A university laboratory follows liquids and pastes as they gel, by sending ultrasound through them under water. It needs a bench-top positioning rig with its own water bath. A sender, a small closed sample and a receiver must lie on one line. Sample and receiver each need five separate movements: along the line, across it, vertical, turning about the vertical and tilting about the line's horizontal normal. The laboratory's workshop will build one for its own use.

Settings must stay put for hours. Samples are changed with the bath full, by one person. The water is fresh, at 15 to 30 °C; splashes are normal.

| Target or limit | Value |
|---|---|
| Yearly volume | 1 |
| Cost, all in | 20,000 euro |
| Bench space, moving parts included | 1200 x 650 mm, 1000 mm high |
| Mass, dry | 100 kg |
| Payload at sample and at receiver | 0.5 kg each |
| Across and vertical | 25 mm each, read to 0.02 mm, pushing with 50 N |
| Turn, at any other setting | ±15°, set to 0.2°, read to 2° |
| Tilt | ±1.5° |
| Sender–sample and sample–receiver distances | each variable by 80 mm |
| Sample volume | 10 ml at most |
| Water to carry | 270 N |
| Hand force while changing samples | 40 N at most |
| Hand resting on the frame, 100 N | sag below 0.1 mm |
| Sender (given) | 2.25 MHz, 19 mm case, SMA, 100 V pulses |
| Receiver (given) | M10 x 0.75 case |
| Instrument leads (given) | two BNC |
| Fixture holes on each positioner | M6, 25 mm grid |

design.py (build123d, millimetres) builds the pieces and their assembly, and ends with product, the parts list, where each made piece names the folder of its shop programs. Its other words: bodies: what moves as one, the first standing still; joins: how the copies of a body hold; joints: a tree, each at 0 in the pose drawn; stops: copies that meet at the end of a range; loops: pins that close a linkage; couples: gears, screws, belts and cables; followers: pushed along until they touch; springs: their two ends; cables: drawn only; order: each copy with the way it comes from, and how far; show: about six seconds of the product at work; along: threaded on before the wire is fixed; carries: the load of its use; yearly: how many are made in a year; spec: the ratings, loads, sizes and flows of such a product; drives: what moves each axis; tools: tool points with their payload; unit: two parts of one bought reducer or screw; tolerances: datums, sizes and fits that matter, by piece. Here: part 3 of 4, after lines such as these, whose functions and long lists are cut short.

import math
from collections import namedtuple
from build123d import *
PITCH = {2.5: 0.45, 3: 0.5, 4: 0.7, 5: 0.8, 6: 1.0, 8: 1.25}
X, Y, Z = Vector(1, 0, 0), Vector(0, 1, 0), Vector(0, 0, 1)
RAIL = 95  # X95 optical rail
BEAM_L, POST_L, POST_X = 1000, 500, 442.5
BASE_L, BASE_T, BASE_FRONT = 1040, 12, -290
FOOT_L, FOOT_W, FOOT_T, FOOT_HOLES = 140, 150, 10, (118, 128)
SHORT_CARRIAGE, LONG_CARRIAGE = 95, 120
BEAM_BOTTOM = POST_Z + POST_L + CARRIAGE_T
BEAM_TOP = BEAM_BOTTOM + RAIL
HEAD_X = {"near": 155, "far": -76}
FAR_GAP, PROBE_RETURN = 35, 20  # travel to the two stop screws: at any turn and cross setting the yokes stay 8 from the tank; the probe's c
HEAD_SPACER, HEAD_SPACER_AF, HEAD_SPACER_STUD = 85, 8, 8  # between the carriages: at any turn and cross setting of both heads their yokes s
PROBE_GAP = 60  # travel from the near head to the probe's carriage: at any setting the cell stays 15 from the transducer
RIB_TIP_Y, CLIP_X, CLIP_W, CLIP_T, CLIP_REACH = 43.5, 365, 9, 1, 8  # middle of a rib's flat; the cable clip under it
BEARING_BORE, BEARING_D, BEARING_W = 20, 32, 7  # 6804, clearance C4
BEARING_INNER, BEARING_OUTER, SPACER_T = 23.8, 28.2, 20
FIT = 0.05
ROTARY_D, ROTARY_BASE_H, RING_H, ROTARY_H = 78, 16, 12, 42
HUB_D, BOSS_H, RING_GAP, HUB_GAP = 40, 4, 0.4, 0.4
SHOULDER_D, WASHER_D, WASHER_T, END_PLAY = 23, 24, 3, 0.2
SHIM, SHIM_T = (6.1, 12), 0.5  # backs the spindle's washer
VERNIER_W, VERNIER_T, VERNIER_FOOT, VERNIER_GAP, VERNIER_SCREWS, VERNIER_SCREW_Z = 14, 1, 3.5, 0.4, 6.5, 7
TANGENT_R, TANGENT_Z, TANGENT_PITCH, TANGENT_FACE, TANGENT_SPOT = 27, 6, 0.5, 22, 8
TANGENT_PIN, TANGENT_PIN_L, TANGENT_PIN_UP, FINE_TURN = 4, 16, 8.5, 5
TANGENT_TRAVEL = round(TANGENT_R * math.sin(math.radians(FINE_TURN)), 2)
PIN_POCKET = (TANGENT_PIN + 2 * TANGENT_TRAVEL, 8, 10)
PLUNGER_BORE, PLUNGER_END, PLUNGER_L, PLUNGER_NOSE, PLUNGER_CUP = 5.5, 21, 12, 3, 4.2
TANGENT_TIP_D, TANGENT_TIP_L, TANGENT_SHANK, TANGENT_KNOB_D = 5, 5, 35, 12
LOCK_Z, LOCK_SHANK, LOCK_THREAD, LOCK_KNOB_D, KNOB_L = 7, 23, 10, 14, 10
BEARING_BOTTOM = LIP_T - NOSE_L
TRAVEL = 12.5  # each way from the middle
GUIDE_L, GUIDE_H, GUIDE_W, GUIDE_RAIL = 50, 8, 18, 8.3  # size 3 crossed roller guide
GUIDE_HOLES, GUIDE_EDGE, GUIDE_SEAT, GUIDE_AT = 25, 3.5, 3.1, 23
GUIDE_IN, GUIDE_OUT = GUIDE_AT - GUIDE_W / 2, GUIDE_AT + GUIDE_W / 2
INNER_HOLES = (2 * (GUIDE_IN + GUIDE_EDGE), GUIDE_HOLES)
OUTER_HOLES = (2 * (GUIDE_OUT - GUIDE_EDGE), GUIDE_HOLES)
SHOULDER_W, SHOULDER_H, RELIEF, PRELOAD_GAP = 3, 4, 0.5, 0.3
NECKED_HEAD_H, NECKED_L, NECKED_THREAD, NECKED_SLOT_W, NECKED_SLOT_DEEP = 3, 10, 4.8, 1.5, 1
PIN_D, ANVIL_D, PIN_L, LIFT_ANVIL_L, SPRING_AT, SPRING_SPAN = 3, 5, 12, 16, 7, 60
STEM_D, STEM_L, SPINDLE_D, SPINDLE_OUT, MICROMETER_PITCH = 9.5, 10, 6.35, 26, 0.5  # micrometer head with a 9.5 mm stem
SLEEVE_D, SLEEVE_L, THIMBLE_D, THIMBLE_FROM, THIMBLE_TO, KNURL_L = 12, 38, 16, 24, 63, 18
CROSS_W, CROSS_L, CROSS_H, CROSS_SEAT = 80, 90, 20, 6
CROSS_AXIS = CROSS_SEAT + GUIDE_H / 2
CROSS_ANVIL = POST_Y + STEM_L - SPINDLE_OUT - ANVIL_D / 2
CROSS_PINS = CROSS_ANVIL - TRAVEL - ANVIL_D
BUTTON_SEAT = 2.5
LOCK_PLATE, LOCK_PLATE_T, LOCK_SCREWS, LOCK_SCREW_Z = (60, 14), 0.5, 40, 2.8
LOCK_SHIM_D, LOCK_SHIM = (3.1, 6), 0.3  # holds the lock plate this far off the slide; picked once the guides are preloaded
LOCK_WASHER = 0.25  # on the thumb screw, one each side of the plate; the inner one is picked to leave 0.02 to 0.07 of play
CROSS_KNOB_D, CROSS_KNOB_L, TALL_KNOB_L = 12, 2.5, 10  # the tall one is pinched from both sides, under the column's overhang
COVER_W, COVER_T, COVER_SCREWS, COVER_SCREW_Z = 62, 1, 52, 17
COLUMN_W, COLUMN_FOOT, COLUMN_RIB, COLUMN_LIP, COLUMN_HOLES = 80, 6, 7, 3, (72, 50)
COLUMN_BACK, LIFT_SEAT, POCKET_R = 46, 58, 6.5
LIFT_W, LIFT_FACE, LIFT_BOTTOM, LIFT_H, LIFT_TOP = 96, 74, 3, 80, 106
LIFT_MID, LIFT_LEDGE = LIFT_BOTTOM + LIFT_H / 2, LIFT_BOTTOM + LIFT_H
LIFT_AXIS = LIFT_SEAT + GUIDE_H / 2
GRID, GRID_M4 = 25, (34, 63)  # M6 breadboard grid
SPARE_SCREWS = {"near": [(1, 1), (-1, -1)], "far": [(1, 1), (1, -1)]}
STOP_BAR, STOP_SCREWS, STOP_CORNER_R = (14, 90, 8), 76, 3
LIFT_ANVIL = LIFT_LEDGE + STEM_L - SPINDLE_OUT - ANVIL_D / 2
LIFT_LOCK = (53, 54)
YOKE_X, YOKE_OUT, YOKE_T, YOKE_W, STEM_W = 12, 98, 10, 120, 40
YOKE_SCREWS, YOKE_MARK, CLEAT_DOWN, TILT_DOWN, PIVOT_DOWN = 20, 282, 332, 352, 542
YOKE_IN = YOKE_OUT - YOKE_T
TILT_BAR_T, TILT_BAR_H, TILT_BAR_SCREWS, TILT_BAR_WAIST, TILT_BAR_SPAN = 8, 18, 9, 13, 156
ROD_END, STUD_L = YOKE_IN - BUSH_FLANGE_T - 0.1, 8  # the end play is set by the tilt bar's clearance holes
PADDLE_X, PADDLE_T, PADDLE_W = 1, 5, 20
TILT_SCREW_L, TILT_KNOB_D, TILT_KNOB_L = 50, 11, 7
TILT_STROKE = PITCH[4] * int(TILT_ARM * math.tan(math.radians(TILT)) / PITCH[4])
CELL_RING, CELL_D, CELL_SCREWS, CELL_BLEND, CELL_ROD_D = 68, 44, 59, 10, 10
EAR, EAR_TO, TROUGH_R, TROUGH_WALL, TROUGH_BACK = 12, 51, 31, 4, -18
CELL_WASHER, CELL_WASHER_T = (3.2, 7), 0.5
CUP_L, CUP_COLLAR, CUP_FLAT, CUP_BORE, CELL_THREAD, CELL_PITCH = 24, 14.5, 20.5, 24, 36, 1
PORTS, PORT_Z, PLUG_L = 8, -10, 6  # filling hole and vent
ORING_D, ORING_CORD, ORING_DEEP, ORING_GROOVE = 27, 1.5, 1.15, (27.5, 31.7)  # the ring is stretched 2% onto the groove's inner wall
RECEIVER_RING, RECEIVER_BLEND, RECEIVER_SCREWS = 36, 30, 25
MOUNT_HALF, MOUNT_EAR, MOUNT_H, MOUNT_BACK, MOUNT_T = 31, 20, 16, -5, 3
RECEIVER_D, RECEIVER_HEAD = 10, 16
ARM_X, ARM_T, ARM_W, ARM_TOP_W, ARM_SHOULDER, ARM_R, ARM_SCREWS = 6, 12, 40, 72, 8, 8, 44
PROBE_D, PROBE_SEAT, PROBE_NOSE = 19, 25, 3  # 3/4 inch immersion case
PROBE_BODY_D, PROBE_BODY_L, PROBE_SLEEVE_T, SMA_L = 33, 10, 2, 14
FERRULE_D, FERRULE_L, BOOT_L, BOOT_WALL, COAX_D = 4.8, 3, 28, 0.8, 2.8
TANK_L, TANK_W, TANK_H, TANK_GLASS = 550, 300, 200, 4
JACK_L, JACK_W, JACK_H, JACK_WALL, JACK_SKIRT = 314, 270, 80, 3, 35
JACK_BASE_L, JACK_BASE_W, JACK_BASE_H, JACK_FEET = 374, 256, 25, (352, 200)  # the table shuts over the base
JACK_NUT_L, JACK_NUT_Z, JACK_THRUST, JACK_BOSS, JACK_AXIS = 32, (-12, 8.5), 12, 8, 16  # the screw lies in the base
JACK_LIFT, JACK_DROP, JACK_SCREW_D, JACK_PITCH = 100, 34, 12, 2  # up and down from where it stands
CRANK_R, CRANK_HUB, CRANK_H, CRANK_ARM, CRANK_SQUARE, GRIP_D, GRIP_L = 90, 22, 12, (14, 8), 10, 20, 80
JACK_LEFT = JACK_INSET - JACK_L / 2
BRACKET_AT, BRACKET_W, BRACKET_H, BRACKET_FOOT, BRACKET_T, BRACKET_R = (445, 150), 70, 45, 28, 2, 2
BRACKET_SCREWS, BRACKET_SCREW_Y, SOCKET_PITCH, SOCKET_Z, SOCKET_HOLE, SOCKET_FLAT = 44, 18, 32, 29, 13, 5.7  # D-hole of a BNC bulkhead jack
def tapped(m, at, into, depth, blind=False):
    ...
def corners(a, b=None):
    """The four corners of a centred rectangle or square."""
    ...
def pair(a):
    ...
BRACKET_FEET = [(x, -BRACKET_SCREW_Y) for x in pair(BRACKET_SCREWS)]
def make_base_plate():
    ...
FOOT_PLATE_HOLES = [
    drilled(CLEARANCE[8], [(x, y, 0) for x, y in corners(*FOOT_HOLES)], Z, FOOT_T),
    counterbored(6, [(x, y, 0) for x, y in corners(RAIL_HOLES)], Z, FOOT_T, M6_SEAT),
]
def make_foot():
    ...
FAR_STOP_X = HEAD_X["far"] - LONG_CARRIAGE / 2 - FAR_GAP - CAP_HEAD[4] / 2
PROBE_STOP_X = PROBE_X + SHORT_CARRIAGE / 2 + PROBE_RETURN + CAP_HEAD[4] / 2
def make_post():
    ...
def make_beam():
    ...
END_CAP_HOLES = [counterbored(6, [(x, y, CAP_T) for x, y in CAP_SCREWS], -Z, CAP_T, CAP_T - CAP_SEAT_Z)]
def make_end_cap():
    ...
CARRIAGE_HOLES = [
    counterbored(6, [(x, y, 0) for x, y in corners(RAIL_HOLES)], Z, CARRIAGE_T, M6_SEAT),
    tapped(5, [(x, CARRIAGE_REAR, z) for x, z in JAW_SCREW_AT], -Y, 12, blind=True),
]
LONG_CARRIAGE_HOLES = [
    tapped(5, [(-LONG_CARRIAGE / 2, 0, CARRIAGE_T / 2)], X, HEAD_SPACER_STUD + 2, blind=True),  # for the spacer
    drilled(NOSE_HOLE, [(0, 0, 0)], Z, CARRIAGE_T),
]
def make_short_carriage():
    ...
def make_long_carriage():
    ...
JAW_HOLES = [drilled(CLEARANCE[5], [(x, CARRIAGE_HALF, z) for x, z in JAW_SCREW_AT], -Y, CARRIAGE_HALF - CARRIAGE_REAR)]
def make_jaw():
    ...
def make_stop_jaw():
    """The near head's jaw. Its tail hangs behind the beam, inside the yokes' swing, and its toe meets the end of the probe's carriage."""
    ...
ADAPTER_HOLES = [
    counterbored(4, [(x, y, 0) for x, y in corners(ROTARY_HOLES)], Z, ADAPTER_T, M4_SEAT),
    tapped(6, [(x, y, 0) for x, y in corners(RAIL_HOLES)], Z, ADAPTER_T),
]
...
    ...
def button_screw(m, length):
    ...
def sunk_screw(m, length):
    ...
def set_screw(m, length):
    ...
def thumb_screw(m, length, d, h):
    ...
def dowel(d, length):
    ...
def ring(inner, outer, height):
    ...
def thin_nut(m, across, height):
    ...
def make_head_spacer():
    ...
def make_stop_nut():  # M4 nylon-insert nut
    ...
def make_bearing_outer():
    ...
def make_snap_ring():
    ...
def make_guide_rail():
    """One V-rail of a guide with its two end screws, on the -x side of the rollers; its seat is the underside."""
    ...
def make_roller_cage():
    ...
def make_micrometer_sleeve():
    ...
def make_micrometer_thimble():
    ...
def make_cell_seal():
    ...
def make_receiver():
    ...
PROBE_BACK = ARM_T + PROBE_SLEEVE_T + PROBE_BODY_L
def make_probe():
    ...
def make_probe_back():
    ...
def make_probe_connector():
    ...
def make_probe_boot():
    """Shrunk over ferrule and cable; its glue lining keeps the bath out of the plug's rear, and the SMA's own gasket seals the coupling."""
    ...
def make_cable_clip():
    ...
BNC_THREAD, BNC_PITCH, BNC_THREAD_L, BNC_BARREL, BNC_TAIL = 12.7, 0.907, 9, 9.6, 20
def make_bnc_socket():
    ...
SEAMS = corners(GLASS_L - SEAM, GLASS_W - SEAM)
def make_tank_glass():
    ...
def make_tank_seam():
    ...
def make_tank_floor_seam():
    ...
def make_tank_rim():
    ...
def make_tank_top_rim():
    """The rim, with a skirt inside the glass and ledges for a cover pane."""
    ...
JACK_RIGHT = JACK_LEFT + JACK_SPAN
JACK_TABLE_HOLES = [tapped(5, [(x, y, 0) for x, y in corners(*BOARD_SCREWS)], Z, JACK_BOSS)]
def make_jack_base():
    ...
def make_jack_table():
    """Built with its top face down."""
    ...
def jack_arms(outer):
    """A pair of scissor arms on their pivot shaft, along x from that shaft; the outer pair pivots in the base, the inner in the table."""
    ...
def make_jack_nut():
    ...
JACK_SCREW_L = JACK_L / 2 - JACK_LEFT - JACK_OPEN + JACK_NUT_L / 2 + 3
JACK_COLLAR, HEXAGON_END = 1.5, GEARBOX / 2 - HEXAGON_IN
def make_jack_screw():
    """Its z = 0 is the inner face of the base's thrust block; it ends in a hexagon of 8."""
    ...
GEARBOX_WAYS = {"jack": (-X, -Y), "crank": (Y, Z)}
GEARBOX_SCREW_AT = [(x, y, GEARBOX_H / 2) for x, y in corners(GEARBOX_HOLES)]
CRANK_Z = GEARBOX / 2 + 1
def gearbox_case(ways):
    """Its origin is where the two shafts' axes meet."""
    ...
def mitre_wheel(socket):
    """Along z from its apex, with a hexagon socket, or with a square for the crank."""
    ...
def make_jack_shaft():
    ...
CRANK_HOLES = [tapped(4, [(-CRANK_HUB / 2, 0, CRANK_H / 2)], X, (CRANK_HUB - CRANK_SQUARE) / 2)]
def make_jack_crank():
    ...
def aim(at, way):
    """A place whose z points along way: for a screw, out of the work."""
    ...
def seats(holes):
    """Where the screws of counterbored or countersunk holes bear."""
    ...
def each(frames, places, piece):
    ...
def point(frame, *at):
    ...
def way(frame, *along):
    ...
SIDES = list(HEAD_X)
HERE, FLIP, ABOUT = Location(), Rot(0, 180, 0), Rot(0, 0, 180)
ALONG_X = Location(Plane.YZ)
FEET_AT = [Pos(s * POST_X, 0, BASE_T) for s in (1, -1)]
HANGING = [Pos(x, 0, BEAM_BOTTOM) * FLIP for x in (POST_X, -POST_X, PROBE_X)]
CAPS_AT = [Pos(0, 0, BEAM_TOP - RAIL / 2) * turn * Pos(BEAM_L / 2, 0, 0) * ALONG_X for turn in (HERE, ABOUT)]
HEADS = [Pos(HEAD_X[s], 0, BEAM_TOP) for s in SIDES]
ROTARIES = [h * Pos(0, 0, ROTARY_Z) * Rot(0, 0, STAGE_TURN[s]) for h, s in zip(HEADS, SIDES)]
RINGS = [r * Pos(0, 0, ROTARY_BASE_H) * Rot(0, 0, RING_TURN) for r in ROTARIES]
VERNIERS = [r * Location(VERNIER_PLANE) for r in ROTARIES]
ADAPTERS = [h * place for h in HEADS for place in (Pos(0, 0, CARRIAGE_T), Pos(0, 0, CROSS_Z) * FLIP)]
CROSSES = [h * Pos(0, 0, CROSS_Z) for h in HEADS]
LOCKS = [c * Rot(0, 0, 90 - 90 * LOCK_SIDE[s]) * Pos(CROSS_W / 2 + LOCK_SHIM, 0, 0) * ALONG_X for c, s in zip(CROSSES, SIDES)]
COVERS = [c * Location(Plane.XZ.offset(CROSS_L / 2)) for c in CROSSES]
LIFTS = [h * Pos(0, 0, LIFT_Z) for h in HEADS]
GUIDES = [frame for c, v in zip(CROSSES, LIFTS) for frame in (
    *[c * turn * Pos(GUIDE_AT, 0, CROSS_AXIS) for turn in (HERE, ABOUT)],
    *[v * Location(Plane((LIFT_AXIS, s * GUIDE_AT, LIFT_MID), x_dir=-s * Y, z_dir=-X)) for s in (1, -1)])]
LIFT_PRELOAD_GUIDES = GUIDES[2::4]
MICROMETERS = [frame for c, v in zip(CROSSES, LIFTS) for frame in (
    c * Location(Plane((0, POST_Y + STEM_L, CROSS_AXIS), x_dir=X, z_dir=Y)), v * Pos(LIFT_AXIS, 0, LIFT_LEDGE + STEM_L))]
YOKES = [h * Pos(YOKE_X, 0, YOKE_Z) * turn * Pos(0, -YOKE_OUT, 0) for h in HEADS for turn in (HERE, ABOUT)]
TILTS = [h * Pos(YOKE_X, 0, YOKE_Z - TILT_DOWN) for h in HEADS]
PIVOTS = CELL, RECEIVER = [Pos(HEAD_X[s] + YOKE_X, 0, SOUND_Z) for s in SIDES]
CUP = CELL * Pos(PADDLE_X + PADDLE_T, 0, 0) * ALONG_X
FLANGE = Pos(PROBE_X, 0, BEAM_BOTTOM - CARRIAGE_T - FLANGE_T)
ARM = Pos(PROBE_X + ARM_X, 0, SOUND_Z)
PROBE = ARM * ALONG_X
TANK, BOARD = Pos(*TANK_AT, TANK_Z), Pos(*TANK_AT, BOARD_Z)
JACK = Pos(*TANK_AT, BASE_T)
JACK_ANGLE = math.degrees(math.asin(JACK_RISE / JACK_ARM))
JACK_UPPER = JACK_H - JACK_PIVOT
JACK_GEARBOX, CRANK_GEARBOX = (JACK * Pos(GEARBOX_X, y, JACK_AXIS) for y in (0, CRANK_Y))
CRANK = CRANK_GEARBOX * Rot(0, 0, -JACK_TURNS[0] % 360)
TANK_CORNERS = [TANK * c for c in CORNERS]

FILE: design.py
BRACKET = Pos(*BRACKET_AT, BASE_T)
CLIP = Pos(CLIP_X, RIB_TIP_Y, BEAM_BOTTOM) * Rot(180, 0, 0)
THUMB_L = 30

if __name__ == "__main__":
    m3x6, m3x10, m4x12, m4x16, m6x16 = button_screw(3, 6), cap_screw(3, 10), cap_screw(4, 12), cap_screw(4, 16), cap_screw(6, 16)
    adapter, guide_rail, pin, grub = make_adapter(), make_guide_rail(), make_spring_pin(), set_screw(3, 6)
    thimble, stage_spring = make_micrometer_thimble(), make_stage_spring()
    bearings = [Pos(0, 0, BEARING_BOTTOM + i * (BEARING_W + SPACER_T)) for i in (1, 0)]
    wheel = mitre_wheel(True)
    tangent_tip = (TANGENT_PIN / 2, TANGENT_R, TANGENT_Z)
    rail_seats = [Pos(GUIDE_EDGE - GUIDE_W / 2, y, GUIDE_H / 2 - GUIDE_SEAT) for y in pair(GUIDE_HOLES)]
    assembly = Compound(children=[
        HERE * make_base_plate(),  # Base plate-1
        *each(FEET_AT, [HERE], make_foot()),  # Foot
        *each(FEET_AT, [Pos(x, y, FOOT_T) for x, y in corners(*FOOT_HOLES)], button_screw(8, 20)),  # Foot screw
        *each(FEET_AT, [Pos(0, 0, FOOT_T)], make_post()),  # Post
        *each(FEET_AT, seats(FOOT_PLATE_HOLES[1]), m6x16),  # Post screw
        *each(HANGING, [HERE], make_short_carriage()),  # Short carriage
        *each(HEADS, [HERE], make_long_carriage()),  # Long carriage
        *each(HANGING[:2], seats(CARRIAGE_HOLES[0]), m6x16),  # Carriage screw
        *each(HEADS, seats(CARRIAGE_HOLES[0]), cap_screw(6, 12)),  # Head screw
        *each(HANGING + HEADS[1:], [HERE], make_jaw()),  # Jaw
        HEADS[0] * make_stop_jaw(),  # Stop jaw-1
        HEADS[0] * Location(Plane(LONG_CARRIAGE_HOLES[0].at[0], x_dir=Y, z_dir=-X)) * make_head_spacer(),  # Head spacer-1
        *each(HANGING + HEADS, seats(JAW_HOLES[0]), cap_screw(5, 20)),  # Jaw screw
        Pos(-BEAM_L / 2, 0, BEAM_TOP - RAIL / 2) * ALONG_X * make_beam(),  # Beam-1
        *each([HERE], [Pos(FAR_STOP_X, RIB_TIP_Y, BEAM_TOP), aim((PROBE_STOP_X, RIB_TIP_Y, BEAM_BOTTOM), -Z)], cap_screw(4, 5)),  # Travel stop screw
        CLIP * make_cable_clip(),  # Cable clip-1
        CLIP * Pos(0, 0, CLIP_T) * cap_screw(4, 6),  # Clip screw-1
        *each(CAPS_AT, [HERE], make_end_cap()),  # End cap
        *each(CAPS_AT, seats(END_CAP_HOLES[0]), m6x16),  # End cap screw
        *each(ADAPTERS, [HERE], adapter),  # Adapter
        *each(ADAPTERS, seats(ADAPTER_HOLES[0]), m4x12),  # Adapter screw
        *each(ROTARIES, [HERE], make_rotary_base()),  # Rotary base
        *each(ROTARIES, bearings, make_bearing_outer()),  # Bearing outer ring
        *each(ROTARIES, bearings, ring(BEARING_BORE, BEARING_INNER, BEARING_W)),  # Bearing inner ring
        *each(ROTARIES, [Pos(0, 0, BEARING_BOTTOM + BEARING_W)], make_outer_spacer()),  # Outer spacer
        *each(ROTARIES, [Pos(0, 0, BEARING_BOTTOM + BEARING_W)], make_inner_spacer()),  # Inner spacer
        *each(ROTARIES, [Pos(0, 0, SNAP_Z)], make_snap_ring()),  # Snap ring
        *each(ROTARIES, [Pos(*TANGENT_PIN_AT, ROTARY_BASE_H + TANGENT_PIN_UP - TANGENT_PIN_L)], dowel(TANGENT_PIN, TANGENT_PIN_L)),  # Tangent pin
        *each(RINGS, [HERE], make_clamp_ring()),  # Clamp ring
        *each(RINGS, [aim(tangent_tip, X)], make_tangent_screw()),  # Tangent screw
        *each(RINGS, [aim((-TANGENT_PIN / 2, TANGENT_R, TANGENT_Z), -X)], make_plunger()),  # Plunger
        *each(RINGS, [aim((-PLUNGER_END, TANGENT_R, TANGENT_Z), X)], make_plunger_spring()),  # Plunger spring
        *each(RINGS, [aim(LOCK_WAY * (HUB_D - FIT) / 2 + Z * LOCK_Z, LOCK_WAY)], make_lock_knob()),  # Lock knob
        *each(ROTARIES, [HERE], make_dial()),  # Dial
        *each(ROTARIES, [Pos(0, 0, BEARING_BOTTOM)], ring(*SHIM, SHIM_T)),  # Spindle shim
        *each(ROTARIES, [Pos(0, 0, BEARING_BOTTOM - WASHER_T)], make_spindle_washer()),  # Spindle washer
        *each(ROTARIES, [aim((0, 0, BEARING_BOTTOM - WASHER_T), -Z)], m6x16),  # Spindle screw
        *each(VERNIERS, [HERE], make_vernier()),  # Vernier
        *each(VERNIERS, [Pos(x, y, VERNIER_T) for x, y in VERNIER_SCREW_AT], m3x6),  # Vernier screw
        *each(CROSSES, [HERE], make_cross_base()),  # Cross base
        *each(CROSSES, seats(CROSS_BASE_HOLES[0]), sunk_screw(6, 14)),  # Cross base screw
        *each(CROSSES, [HERE], make_cross_slide()),  # Cross slide
        *each(GUIDES, [HERE], guide_rail),  # Bolted rail
        *each(GUIDES, [FLIP], guide_rail),  # Tapped rail
        *each(GUIDES, [HERE], make_roller_cage()),  # Roller cage
        *each([g for g in GUIDES if g not in LIFT_PRELOAD_GUIDES], rail_seats, m3x10),  # Rail screw
        *each(LIFT_PRELOAD_GUIDES, rail_seats, make_necked_screw()),  # Necked screw
        *each(CROSSES, [Pos(x, y, CROSS_H - BUTTON_SEAT) for x, y in corners(*OUTER_HOLES)], button_screw(4, 8)),  # Cross slide screw
        *each(CROSSES, [aim((x, y, SLIDE_SEAT - RELIEF), -Z) for x, y in CROSS_BASE_PINS], pin),  # Spring pin
        *each(CROSSES, [Pos(0, CROSS_PINS, RELIEF)], dowel(ANVIL_D, PIN_L)),  # Stop pin
        *each(CROSSES, [Pos(x, y, SKIRT_Z) for x, y in CROSS_SLIDE_PINS], pin),  # Spring pin
        *each(CROSSES, [Pos(0, CROSS_ANVIL, CROSS_H - PIN_L)], dowel(ANVIL_D, PIN_L)),  # Cross anvil
        *each(LIFTS, [aim((LIFT_INNER - RELIEF, 0, LIFT_ANVIL), -X)], dowel(ANVIL_D, LIFT_ANVIL_L)),  # Lift anvil
        *each(CROSSES, [aim((x, y + PIN_D / 2, CROSS_AXIS), Y) for x, y in CROSS_SLIDE_PINS], stage_spring),  # Stage spring
        *each(CROSSES, [aim((-GUIDE_OUT - 6, y, CROSS_AXIS), -X) for y in pair(GUIDE_HOLES)], grub),  # Preload screw

        *each(LIFTS, [aim((LIFT_AXIS, GUIDE_OUT + 6, z), Y) for z in PRELOAD_Z], grub),  # Preload screw
        *each(MICROMETERS, [HERE], make_micrometer_sleeve()),  # Micrometer sleeve
        *each(MICROMETERS, [HERE], thimble),  # Micrometer thimble
        *each(MICROMETERS, [aim((-STEM_D / 2 - 6, 0, -STEM_L / 2), -X)], grub),  # Stem screw
        *each(LOCKS, [HERE], make_lock_plate()),  # Lock plate
        *each(LOCKS, [Pos(x, LOCK_SCREW_Z, -LOCK_SHIM) for x in pair(LOCK_SCREWS)], ring(*LOCK_SHIM_D, LOCK_SHIM)),  # Lock shim
        *each(LOCKS, [Pos(0, CROSS_AXIS, z) for z in (-LOCK_SHIM, LOCK_PLATE_T)], ring(*LOCK_SHIM_D, LOCK_WASHER)),  # Lock washer
        *each(LOCKS, [Pos(x, LOCK_SCREW_Z, LOCK_PLATE_T) for x in pair(LOCK_SCREWS)], m3x6),  # Lock plate screw
        LOCKS[0] * Pos(0, CROSS_AXIS, LOCK_PLATE_T + LOCK_WASHER) * thumb_screw(3, 6, CROSS_KNOB_D, CROSS_KNOB_L),  # Cross lock screw-1
        LOCKS[1] * Pos(0, CROSS_AXIS, LOCK_PLATE_T + LOCK_WASHER) * thumb_screw(3, 6, CROSS_KNOB_D, TALL_KNOB_L),  # Tall lock screw-1
        *each(COVERS, [HERE], make_guide_cover()),  # Guide cover
        *each(COVERS, [Pos(x, y, COVER_T) for x, y in COVER_SCREW_AT], m3x6),  # Cover screw
        *each(LIFTS, [HERE], make_lift_column()),  # Lift column
        *each(LIFTS, [Pos(x, y, COLUMN_FOOT) for x, y in corners(*COLUMN_HOLES)], m4x16),  # Column screw
        *each(LIFTS, [aim((COLUMN_BACK, y, LIFT_MID + z), -X) for y, z in corners(*INNER_HOLES)], m4x16),  # Column rail screw
        *each(LIFTS, [HERE], make_lift_slide()),  # Lift slide
        *each(LIFTS, [aim((LIFT_LOCK[0], COLUMN_W / 2 + 10, LIFT_LOCK[1]), Y)], thumb_screw(4, 10, 16, 3.5)),  # Lift lock screw
        *[v * aim((LIFT_FACE, i * GRID, LIFT_MID + j * GRID), X) * cap_screw(6, 6) for v, s in zip(LIFTS, SIDES) for i, j in SPARE_SCREWS[s]],  # Face screw
        *each(LIFTS, [Pos(0, 0, LIFT_LEDGE)], make_micrometer_bar()),  # Micrometer bar
        *each(LIFTS, [Pos(x, y, LIFT_LEDGE + STEM_L) for x, y in BAR_AT], button_screw(4, 16)),  # Micrometer bar screw
        *each(LIFTS, [Pos(STOP_AT[0][0], 0, LIFT_BOTTOM - STOP_BAR[2])], make_stop_bar()),  # Stop bar
        *each(LIFTS, [aim((x, y, LIFT_BOTTOM - STOP_BAR[2] + STOP_SEAT), -Z) for x, y in STOP_AT], m3x10),  # Stop bar screw
        *each(LIFTS, [Pos(YOKE_X, 0, LIFT_TOP)], make_crossbar()),  # Crossbar
        *each(LIFTS, [aim((x, y, PLATFORM_Z), -Z) for x, y in CROSSBAR_AT], cap_screw(5, 16)),  # Crossbar screw
        *each(YOKES, [HERE], make_yoke()),  # Yoke
        *each(YOKES, seats(YOKE_HOLES[0]), m4x12),  # Yoke screw
        *each(YOKES, seats(YOKE_HOLES[1]), sunk_screw(4, 16)),  # Cleat screw
        *each(YOKES, [aim((0, YOKE_T, -PIVOT_DOWN), -Y)], make_pivot_bush()),  # Pivot bush
        *each(TILTS, [Pos(0, y, 0) for y in (-CLEAT_Y, CLEAT_Y)], make_cleat()),  # Cleat
        *each(TILTS, [Pos(-STEM_W / 2, 0, 0)], make_tilt_bar()),  # Tilt bar
        *each(TILTS, [aim((-STEM_W / 2 - TILT_BAR_T, y, z), -X) for y, z in TILT_BAR_AT], m4x16),  # Tilt bar screw
        *each(TILTS, [aim((-STEM_W / 2, 0, 0), X)], make_tilt_spring()),  # Tilt spring
        *each(TILTS, [aim((PADDLE_X + PADDLE_T, 0, 0), X)], thumb_screw(4, TILT_SCREW_L, TILT_KNOB_D, TILT_KNOB_L)),  # Tilt screw
        *each(TILTS, [aim((-STEM_W / 2 - TILT_BAR_T - TILT_STROKE, 0, 0), -X)], make_stop_nut()),  # Tilt stop nut
        CELL * Pos(PADDLE_X, 0, 0) * ALONG_X * make_cell_paddle(),  # Cell paddle-1
        CELL * make_cell_cradle(),  # Cell cradle-1
        *each([CELL], [aim((0, s * EAR_TO, 0), s * Y) for s in (-1, 1)], make_cell_rod()),  # Cell rod
        *each([CUP], [Pos(x, 0, 0) for x in pair(CELL_SCREWS)], ring(*CELL_WASHER, CELL_WASHER_T)),  # Cell washer
        *each([CUP], [Pos(x, 0, CELL_WASHER_T) for x in pair(CELL_SCREWS)], m3x10),  # Cell screw
        CUP * make_cell_cup(),  # Cell cup-1
        *each([CUP], seats(CUP_PORTS[0]), cap_screw(4, PLUG_L)),  # Cell plug
        CUP * Pos(0, 0, CUP_BACK + ORING_DEEP / 2) * make_cell_seal(),  # Cell O-ring-1
        CUP * Pos(0, 0, CUP_BACK - CELL_CAP_FLOOR) * make_cell_cap(),  # Cell cap-1
        RECEIVER * Pos(PADDLE_X, 0, 0) * ALONG_X * make_receiver_paddle(),  # Receiver paddle-1
        RECEIVER * make_receiver_mount(),  # Receiver mount-1
        *each([RECEIVER], [aim((0, s * MOUNT_HALF, 0), s * Y) for s in (-1, 1)], make_receiver_rod()),  # Receiver rod
        *each([RECEIVER], [aim((MOUNT_FACE, 0, z), X) for z in pair(RECEIVER_SCREWS)], button_screw(2.5, 8)),  # Mount screw
        RECEIVER * aim((MOUNT_FACE, 0, 0), X) * make_receiver(),  # Receiver-1
        RECEIVER * aim((PADDLE_X, 0, 0), -X) * thin_nut(RECEIVER_D, 16, 5),  # Receiver nut-1
        FLANGE * make_probe_flange(),  # Probe flange-1
        *each(HANGING[2:], seats(CARRIAGE_HOLES[0]), cap_screw(6, 10)),  # Flange screw
        ARM * make_probe_arm(),  # Probe arm-1
        *each([FLANGE], seats(PROBE_FLANGE_HOLES[1]), sunk_screw(5, 16)),  # Arm screw
        ARM * Rot(0, 90, 0) * make_probe_sleeve(),  # Probe sleeve-1
        PROBE * make_probe(),  # Probe-1
        PROBE * Pos(0, 0, PROBE_BACK) * make_probe_back(),  # Probe back-1
        PROBE * Pos(0, 0, PROBE_BACK + 2) * make_probe_connector(),  # Probe connector-1
        PROBE * Pos(0, 0, PROBE_BACK + 2 + SMA_L - FERRULE_L) * make_probe_boot(),  # Probe boot-1
        ARM * aim((ARM_T / 2, PROBE_D / 2 + THUMB_L, 0), Y) * thumb_screw(4, THUMB_L, 8, 4),  # Probe thumb screw-1
        BRACKET * make_socket_bracket(),  # Socket bracket-1
        *each([BRACKET], [Pos(x, y, BRACKET_T) for x, y in BRACKET_FEET], m4x12),  # Bracket screw
        *each([BRACKET], [Location(Plane((x, -BRACKET_T, SOCKET_Z), x_dir=Z, z_dir=Y)) for x in pair(SOCKET_PITCH)], make_bnc_socket()),  # BNC socket
        *each([BRACKET], [aim((x, 0, SOCKET_Z), Y) for x in pair(SOCKET_PITCH)], thin_nut(BNC_THREAD, 16, 3)),  # BNC nut
        JACK * make_jack_base(),  # Jack base-1
        *each([JACK], [Pos(x, y, JACK_WALL) for x, y in corners(*JACK_FEET)], cap_screw(6, 12)),  # Jack foot screw
        JACK * Pos(0, 0, JACK_H) * Rot(180, 0, 0) * make_jack_table(),  # Jack table-1
        JACK * Pos(JACK_LEFT, 0, JACK_AXIS) * Rot(0, -JACK_ANGLE, 0) * jack_arms(True),  # Jack outer arms-1
        JACK * Pos(JACK_LEFT, 0, JACK_UPPER) * Rot(0, JACK_ANGLE, 0) * jack_arms(False),  # Jack inner arms-1
        JACK * Pos(JACK_RIGHT, 0, JACK_AXIS) * make_jack_nut(),  # Jack nut-1
        JACK * Location(Plane((JACK_L / 2, 0, JACK_AXIS), x_dir=Z, z_dir=X)) * make_jack_screw(),  # Jack screw-1
        JACK_GEARBOX * gearbox_case(GEARBOX_WAYS["jack"]),  # Jack gearbox-1
        JACK_GEARBOX * Location(Plane((0, 0, 0), x_dir=Z, z_dir=-X)) * wheel,  # Jack gearbox output-1
        JACK_GEARBOX * Location(Plane((0, 0, 0), x_dir=Z, z_dir=-Y)) * wheel,  # Jack gearbox input-1
        JACK_GEARBOX * Location(Plane((0, -HEXAGON_END, 0), x_dir=Z, z_dir=-Y)) * make_jack_shaft(),  # Jack shaft-1
        CRANK_GEARBOX * gearbox_case(GEARBOX_WAYS["crank"]),  # Crank gearbox-1
        CRANK_GEARBOX * Location(Plane((0, 0, 0), x_dir=Z, z_dir=Y)) * wheel,  # Crank gearbox output-1
        CRANK * mitre_wheel(False),  # Crank gearbox input-1
        *each([JACK_GEARBOX, CRANK_GEARBOX], [Pos(*at) for at in GEARBOX_SCREW_AT], cap_screw(4, 40)),  # Gearbox screw
        CRANK * Pos(0, 0, CRANK_Z) * make_jack_crank(),  # Jack crank-1
        CRANK * aim((-CRANK_HUB / 2, 0, CRANK_Z + CRANK_H / 2), -X) * set_screw(4, 6),  # Crank screw-1
        BOARD * make_tank_board(),  # Tank board-1
        *each([BOARD], seats(BOARD_HOLES[0]), sunk_screw(5, 16)),  # Board screw
        *each(TANK_CORNERS, [HERE], make_corner_stop()),  # Corner stop
        *each(TANK_CORNERS, seats(CORNER_HOLES[0]), sunk_screw(4, 12)),  # Corner screw
        TANK * make_tank_glass(),  # Tank glass-1
        TANK * make_tank_rim(),  # Tank rim-1
        TANK * Pos(0, 0, TANK_H) * FLIP * make_tank_top_rim(),  # Tank top rim-1
        *each([TANK], [Pos(x, y, 0) for x, y in SEAMS], make_tank_seam()),  # Tank seam
        TANK * make_tank_floor_seam(),  # Tank floor seam-1
    ])


# ================================================================ product
def made(name, material, finish, **more):
    return {name: {"folder": name.lower().replace(" ", "_"), "material": material, "finish": finish, **more}}


def thread(male, d, pitch, start, end):
    return {"male": male, "d": d, "pitch": pitch, "from": list(start), "to": list(end)}


def threads(holes):
    """The planned threads of a list of holes."""
    return [thread(False, h.size, h.pitch, p, Vector(p) + h.into * h.depth) for h in holes if h.kind == "tapped" for p in h.at]


def along_z(male, d, pitch, start, end):
    return [thread(male, d, pitch, (0, 0, start), (0, 0, end))]


def screws(kind, *names, finish="stainless steel"):
    return {name: {"bought": kind, "finish": finish} for name in names}


ALU, STAINLESS, BRASS, ACETAL = "aluminium 6061-T6", "stainless steel 303", "brass C360", "acetal (POM)"
FINE = "ISO 2768-fH"
SILVER, BLACK, GREY = "anodised aluminium", "#141416 anodised", "#8d897d anodised"
GUIDE = "crossed roller guide VR3-50, two V-rails with end screws, and cage"
MICROMETER = "micrometer head 25 mm, 0.5 mm pitch, 9.5 mm stem"
TRANSDUCER = "immersion transducer 2.25 MHz, 19 mm case, SMA, 100 V pulses"
AQUARIUM = "glass aquarium 550 x 300 x 200 with plastic rims"
LAB_JACK = "low scissor jack 314 x 270, 46 to 180 high, with self-locking lead screw, thrust bearing and hexagon drive, 400 N"
LEVEL_GEARBOX = "mitre gearbox 1:1, 8 N m, 40 x 40 x 32, two sockets for hexagon 8"
UPRIGHT_GEARBOX = "mitre gearbox 1:1, 8 N m, 40 x 40 x 36, upright square 10 to a socket for hexagon 8"

pieces = {
    **made("Base plate", "mild steel S235", "#8a8c8c oiled steel"),
    **made("Foot", ALU, SILVER),
    **made("Post", "aluminium 6063-T6", SILVER),
    **made("Beam", "aluminium 6063-T6", SILVER),
    **made("End cap", ALU, BLACK),
    **made("Short carriage", ALU, SILVER),
    **made("Long carriage", ALU, SILVER),
    **made("Jaw", ALU, SILVER),
    **made("Stop jaw", ALU, SILVER),
    **made("Adapter", ALU, SILVER),
    **made("Rotary base", ALU, GREY),
    **made("Clamp ring", BRASS, "nickel", threads=[*threads(RING_LOCK_HOLES), thread(False, 6, TANGENT_PITCH, (TANGENT_FACE, TANGENT_R, TANGENT_Z), (PIN_POCKET[0] / 2, TANGENT_R, TANGENT_Z))]),
    **made("Dial", ALU, GREY),
    **made("Outer spacer", STAINLESS, "stainless steel"),
    **made("Inner spacer", STAINLESS, "stainless steel"),
    **made("Vernier", "stainless steel 304", "stainless steel"),
    **made("Spindle washer", STAINLESS, "stainless steel"),
    **made("Tangent screw", STAINLESS, "stainless steel", threads=along_z(True, 6, TANGENT_PITCH, TANGENT_TIP_L, TANGENT_SHANK - THREAD_RELIEF)),
    **made("Lock knob", STAINLESS, "stainless steel", threads=along_z(True, 5, PITCH[5], LOCK_KNOB[2], LOCK_SHANK - THREAD_RELIEF)),
    **made("Plunger", STAINLESS, "stainless steel"),
    **made("Plunger spring", "spring steel", "spring steel"),
    **made("Cross base", ALU, SILVER),
    **made("Cross slide", ALU, SILVER),
    **made("Lock plate", "stainless spring steel 301", "stainless steel"),
    **made("Guide cover", "stainless steel 304", "stainless steel"),
    **made("Spring pin", STAINLESS, "stainless steel"),
    **made("Stage spring", "spring steel", "spring steel"),
    **made("Lift column", ALU, BLACK),
    **made("Lift slide", ALU, BLACK),
    **made("Necked screw", STAINLESS, "stainless steel", threads=along_z(True, 3, PITCH[3], -NECKED_L, NECKED_THREAD - NECKED_L)),
    **made("Micrometer bar", ALU, SILVER),
    **made("Stop bar", ALU, SILVER),
    **made("Crossbar", ALU, SILVER),
    **made("Yoke", ALU, SILVER),
    **made("Cleat", ALU, SILVER),
    **made("Tilt bar", ALU, SILVER, threads=threads(TILT_BAR_HOLES)),
    **made("Tilt spring", "stainless steel 304", "stainless steel"),
    **made("Pivot bush", ACETAL, "white plastic"),
    **made("Cell paddle", "acrylic", "clear"),
    **made("Cell cradle", ALU, SILVER, threads=threads(CRADLE_HOLES)),
    **made("Cell rod", STAINLESS, "stainless steel", threads=along_z(True, 5, PITCH[5], -STUD_L, -THREAD_RELIEF)),
    **made("Cell cup", "acrylic", "clear", threads=along_z(True, CELL_THREAD, CELL_PITCH, CUP_BACK, -CUP_COLLAR - THREAD_RELIEF)),
    **made("Cell cap", "acrylic", "clear", threads=along_z(False, CELL_THREAD, CELL_PITCH, CELL_CAP_FLOOR, CELL_CAP_L)),
    **made("Receiver paddle", "acrylic", "clear"),
    **made("Receiver mount", ALU, SILVER, threads=threads(RECEIVER_MOUNT_HOLES)),
    **made("Receiver rod", STAINLESS, "stainless steel", threads=along_z(True, 5, PITCH[5], -STUD_L, -THREAD_RELIEF)),
    **made("Probe flange", ALU, SILVER),
    **made("Probe arm", ALU, SILVER),
    **made("Probe sleeve", ACETAL, "black plastic"),
    **made("Socket bracket", "aluminium 5052-H32", "aluminium"),
    **made("Tank board", "PP", "#e8e6d8 plastic"),
    **made("Corner stop", "PP", "#e8e6d8 plastic"),
    **made("Jack shaft", STAINLESS, "stainless steel"),
    **screws("ISO7380 M8x20", "Foot screw"),
    **screws("ISO4762 M6x16", "Post screw", "Carriage screw", "End cap screw", "Spindle screw"),
    **screws("ISO4762 M6x12", "Head screw", "Jack foot screw"),
    **screws("ISO4762 M6x10", "Flange screw"),
    **screws("ISO4762 M6x6", "Face screw"),
    **screws("ISO4762 M5x20", "Jaw screw"),
    **screws("ISO4762 M5x16", "Crossbar screw"),
    **screws("ISO4762 M4x40", "Gearbox screw"),
    **screws("ISO4762 M4x16", "Column screw", "Column rail screw", "Tilt bar screw"),
    **screws("ISO4762 M4x12", "Adapter screw", "Yoke screw", "Bracket screw"),
    **screws("ISO4762 M4x6", "Clip screw"),
    **screws("ISO4762 M4x5", "Travel stop screw"),
    **screws("ISO4762 M3x10", "Rail screw", "Stop bar screw", "Cell screw"),
    **screws("ISO10642 M6x14", "Cross base screw"),
    **screws("ISO10642 M5x16", "Arm screw", "Board screw"),
    **screws("ISO10642 M4x16", "Cleat screw"),
    **screws("ISO10642 M4x12", "Corner screw"),
    **screws("ISO7380 M4x16", "Micrometer bar screw"),
    **screws("ISO7380 M4x8", "Cross slide screw"),
    **screws("ISO7380 M2.5x8", "Mount screw"),
    **screws("ISO7380 M3x6", "Lock plate screw", "Vernier screw", "Cover screw"),
    **screws("ISO4026 M4x6", "Crank screw"),
    **screws("ISO4026 M3x6", "Preload screw", "Stem screw"),
    **screws("ISO2338 4x16", "Tangent pin"),
    **screws("ISO7089 M3", "Cell washer"),
    **screws("ISO10511 M4", "Tilt stop nut"),
    **screws("ISO4035 M10x0.75", "Receiver nut"),
    **{name: {"bought": "BEARING 6804", "clearance": "C4", "finish": "steel"} for name in ("Bearing outer ring", "Bearing inner ring")},
    **{name: {"bought": f"hardened dowel pin ISO 8734 5 x {length}", "finish": "steel", "material": "bearing steel 100Cr6", "grams": round(0.15 * length, 1)}
       for name, length in (("Cross anvil", PIN_L), ("Stop pin", PIN_L), ("Lift anvil", LIFT_ANVIL_L))},
    "Snap ring": {"bought": "snap ring SB 32 for a bore, 1.2 thick", "finish": "spring steel", "material": "spring steel", "grams": 1.3, "flexible": True},
    "Spindle shim": {"bought": "shim washers 6 x 12, in steps of 0.01, about 0.5 in all", "finish": "stainless steel", "material": "stainless steel 304", "grams": 0.3},
    "Head spacer": {"bought": "hexagon spacer M5 x 85, male and female, 8 across flats", "finish": "stainless steel", "material": STAINLESS, "grams": 37,
                    "threads": along_z(True, 5, PITCH[5], 0, -HEAD_SPACER_STUD)},
    "Lock shim": {"bought": "shim washer DIN 988 3 x 6 x 0.3", "finish": "stainless steel", "material": "stainless steel 304", "grams": 0.05},
    "Lock washer": {"bought": "shim washer DIN 988 3 x 6 x 0.25", "finish": "stainless steel", "material": "stainless steel 304", "grams": 0.04},
    "Cross lock screw": {"bought": "knurled thumb screw DIN 653 M3 x 6", "finish": "stainless steel", "material": STAINLESS, "grams": 2.6, "threads": along_z(True, 3, PITCH[3], 0, -6)},
    "Tall lock screw": {"bought": "knurled thumb screw M3 x 6, head 12 x 10", "finish": "stainless steel", "material": STAINLESS, "grams": 9, "threads": along_z(True, 3, PITCH[3], 0, -6)},
    "Lift lock screw": {"bought": "knurled thumb screw DIN 653 M4 x 10 with a nylon tip", "finish": "stainless steel", "material": STAINLESS, "grams": 6.5, "threads": along_z(True, 4, PITCH[4], 0, -10)},
    "Tilt screw": {"bought": "knurled thumb screw M4 x 50, fully threaded", "finish": "stainless steel", "material": STAINLESS, "grams": 9.5, "threads": along_z(True, 4, PITCH[4], 0, -TILT_SCREW_L)},
    "Probe thumb screw": {"bought": "nylon thumb screw M4 x 30", "finish": "white plastic", "material": "PA6", "grams": 0.7, "threads": along_z(True, 4, PITCH[4], 0, -THUMB_L)},
    "Bolted rail": {"bought": GUIDE, "finish": "steel", "material": "bearing steel 100Cr6", "grams": 23},
    "Tapped rail": {"bought": GUIDE, "finish": "steel", "material": "bearing steel 100Cr6", "grams": 23,
                    "threads": threads([tapped(4, [(GUIDE_EDGE - GUIDE_W / 2, y, -GUIDE_H / 2) for y in pair(GUIDE_HOLES)], Z, GUIDE_H - GUIDE_SEAT)])},
    "Roller cage": {"bought": GUIDE, "finish": "brass", "material": "bearing steel 100Cr6", "grams": 2},
    "Micrometer sleeve": {"bought": MICROMETER, "finish": "#77715f steel", "material": "stainless steel 420", "grams": 27,
                          "threads": along_z(False, SPINDLE_D, MICROMETER_PITCH, SLEEVE_L - 14, SLEEVE_L)},
    "Micrometer thimble": {"bought": MICROMETER, "finish": "#5c584e steel", "material": "stainless steel 420", "grams": 52,
                           "threads": along_z(True, SPINDLE_D, MICROMETER_PITCH, SLEEVE_L - 14 - TRAVEL, SLEEVE_L + TRAVEL)},
    "Cell O-ring": {"bought": "ORING 27x1.5", "finish": "black rubber", "material": "rubber FKM"},
    "Cell plug": {"bought": "nylon sealing screw M4 x 6, hexagon socket, FKM ring captive under its head", "finish": "white plastic", "material": "PA6", "grams": 0.3,
                  "threads": along_z(True, 4, PITCH[4], 0, -PLUG_L)},
    "Receiver": {"bought": "immersion receiving transducer 2.25 MHz, M10 x 0.75 case, watertight Microdot plug", "finish": "black plastic", "material": "PVC", "grams": 6,
                 "threads": along_z(True, RECEIVER_D, 0.75, 0, -16)},
    "Probe": {"bought": TRANSDUCER, "finish": "#d8d4c6 steel", "material": "stainless steel 316", "grams": 45},
    "Probe back": {"bought": TRANSDUCER, "finish": "black plastic", "material": "PVC", "grams": 2},
    "Probe connector": {"bought": TRANSDUCER, "finish": "gold", "material": BRASS, "grams": 5},
    "Probe boot": {"bought": "glue-lined heat-shrink sleeve 8/2", "finish": "black rubber", "material": "TPE", "grams": 0.5},
    "Cable clip": {"bought": "nylon P-clip for 3 mm cable", "finish": "black plastic", "material": "PA6", "grams": 0.3},
    "BNC socket": {"bought": "BNC bulkhead crimp jack 50 ohm, 500 V", "finish": "nickel", "material": BRASS, "grams": 20, "threads": along_z(True, BNC_THREAD, BNC_PITCH, 0, BNC_THREAD_L)},
    "BNC nut": {"bought": "panel nut 1/2-28 UNEF", "finish": "nickel", "material": BRASS, "grams": 2.4, "threads": along_z(False, BNC_THREAD, BNC_PITCH, 0, 3)},
    "Tank glass": {"bought": AQUARIUM, "finish": "clear", "material": "glass", "grams": 4800},
    "Tank rim": {"bought": AQUARIUM, "finish": "#e2ddc8 plastic", "material": "PS", "grams": 95},
    "Tank top rim": {"bought": AQUARIUM, "finish": "#e2ddc8 plastic", "material": "PS", "grams": 125},
    "Tank seam": {"bought": AQUARIUM, "finish": "black rubber", "material": "silicone", "grams": 6},
    "Tank floor seam": {"bought": AQUARIUM, "finish": "black rubber", "material": "silicone", "grams": 28},
    "Jack base": {"bought": LAB_JACK, "finish": "#8e1c14 paint", "material": "aluminium 5052-H32", "grams": 1080},
    "Jack table": {"bought": LAB_JACK, "finish": "#8e1c14 paint", "material": "aluminium 5052-H32", "grams": 930, "threads": threads(JACK_TABLE_HOLES)},
    "Jack outer arms": {"bought": LAB_JACK, "finish": "zinc steel", "material": "mild steel S235", "grams": 900},
    "Jack inner arms": {"bought": LAB_JACK, "finish": "zinc steel", "material": "mild steel S235", "grams": 1080},
    "Jack nut": {"bought": LAB_JACK, "finish": "zinc steel", "material": "steel C45", "grams": 1110,
                 "threads": [thread(False, JACK_SCREW_D, JACK_PITCH, (-JACK_NUT_L / 2, 0, 0), (JACK_NUT_L / 2, 0, 0))]},
    "Jack screw": {"bought": LAB_JACK, "finish": "blackened steel", "material": "steel C45", "grams": 105, "threads": along_z(True, JACK_SCREW_D, JACK_PITCH, -JACK_SCREW_L, -JACK_COLLAR)},
    "Jack gearbox": {"bought": LEVEL_GEARBOX, "finish": "zinc", "material": "zinc", "grams": 220},
    "Jack gearbox output": {"bought": LEVEL_GEARBOX, "finish": "blackened steel", "material": "case-hardening steel 16MnCr5", "grams": 22},
    "Jack gearbox input": {"bought": LEVEL_GEARBOX, "finish": "blackened steel", "material": "case-hardening steel 16MnCr5", "grams": 22},
    "Crank gearbox": {"bought": UPRIGHT_GEARBOX, "finish": "zinc", "material": "zinc", "grams": 230},
    "Crank gearbox output": {"bought": UPRIGHT_GEARBOX, "finish": "blackened steel", "material": "case-hardening steel 16MnCr5", "grams": 22},
    "Crank gearbox input": {"bought": UPRIGHT_GEARBOX, "finish": "blackened steel", "material": "case-hardening steel 16MnCr5", "grams": 37},
    "Jack crank": {"bought": "crank handle 90 with square hole 10 and revolving grip", "finish": "blackened steel", "material": "steel C45", "grams": 150, "threads": threads(CRANK_HOLES)},
}


def copies(name, k, n=1):
    """The n copies of a piece that belong to the k-th head, post or stage."""
    return [f"{name}-{k * n + i + 1}" for i in range(n)]


def one(name, k=0):
    return f"{name}-{k + 1}"


def put(names, way_in=None, travel=40, **more):
    names = [names] if isinstance(names, str) else names
    return {"put": names, **({"from": list(way_in), "travel": travel} if way_in else {}), **more}


def aside(name, steps, way_in=None, travel=40, **more):
    return [{"group": name, "steps": steps}, put("@" + name, way_in, travel, **more)]


def bearing(i):
    return [one("Bearing outer ring", i), one("Bearing inner ring", i)]


def guide(i):
    return [one("Bolted rail", i), one("Roller cage", i), one("Tapped rail", i)]


def clamp_steps(i):
    return [put(JAWS[i], Y), put(copies("Jaw screw", i, 2), Y)]


def joint(name, kind, on, moves, frame, at, axis, limits, **more):
    return {"name": name, "type": kind, "on": on, "moves": moves, "at": point(frame, *at), "axis": way(frame, *axis), "range": list(limits), **more}


def both_ways(a):
    return (-a, a)


ORIGIN = (0, 0, 0)
JAWS = ["Jaw-1", "Jaw-2", "Jaw-3", "Stop jaw-1", "Jaw-4"]
CROSS_LOCKS = ["Cross lock screw-1", "Tall lock screw-1"]
PADDLES = ["Cell paddle-1", "Receiver paddle-1"]
PADDLE_SETS = [
    ["Cell paddle-1", "Cell cup-1", "Cell O-ring-1", "Cell cap-1", "Cell cradle-1", *[c for name in ("Cell plug", "Cell rod", "Cell washer", "Cell screw") for c in copies(name, 0, 2)]],
    ["Receiver paddle-1", "Receiver mount-1", "Receiver-1", "Receiver nut-1", *copies("Receiver rod", 0, 2), *copies("Mount screw", 0, 2)],
]
TANK_SET = ["Tank glass-1", "Tank rim-1", "Tank top rim-1", *copies("Tank seam", 0, 4), "Tank floor seam-1"]
JACK_SET = ["Jack base-1", "Jack outer arms-1", "Jack inner arms-1", "Jack nut-1", "Jack screw-1", "Jack table-1"]
PROBE_SET = ["Probe-1", "Probe back-1", "Probe connector-1"]

# A carriage is slid by hand until it meets a stop at the beam: the spacer, the stop jaw's toe, or a screw that keeps its load off the tank.
HEAD_GAP = HEAD_X["near"] - HEAD_X["far"] - LONG_CARRIAGE - HEAD_SPACER
TRAVELS = [(-HEAD_GAP, PROBE_GAP), (-FAR_GAP, HEAD_GAP)]
YOKE_REACH = math.hypot(YOKE_X + YOKE_W / 2, YOKE_IN)
SWING = round(math.degrees(math.asin(YOKE_IN / YOKE_REACH) - math.asin(RAIL / 2 / YOKE_REACH)), 1)
MICROMETER_TURNS = 360 * TRAVEL / MICROMETER_PITCH
TANGENT_TURNS = round(360 * TANGENT_TRAVEL / TANGENT_PITCH)
TILT_TURNS = round(360 * TILT_STROKE / PITCH[4])

bodies, joins, joints, stops, followers, springs = {"frame": ["Base plate-1"]}, [], [], [], [], []
order = [put("Base plate-1")]

for k in range(2):
    order += aside(f"post {k + 1}", [
        put(one("Post", k)), put(one("Foot", k), -Z), put(copies("Post screw", k, 4), -Z),
        put(one("Short carriage", k), Z), put(copies("Carriage screw", k, 4), Z)], Z)
    order += [put(copies("Foot screw", k, 4), Z)]
order += [put("Beam-1", path=[[0, 4, 0], [0, 0, 40]]), *clamp_steps(0), *clamp_steps(1)]
for k, out in enumerate((X, -X)):
    order += [put(one("End cap", k), out), put(copies("End cap screw", k, 2), out)]
order += [put("Travel stop screw-1", Z), put(["Travel stop screw-2", "Cable clip-1"], -Z), put("Clip screw-1", -Z)]
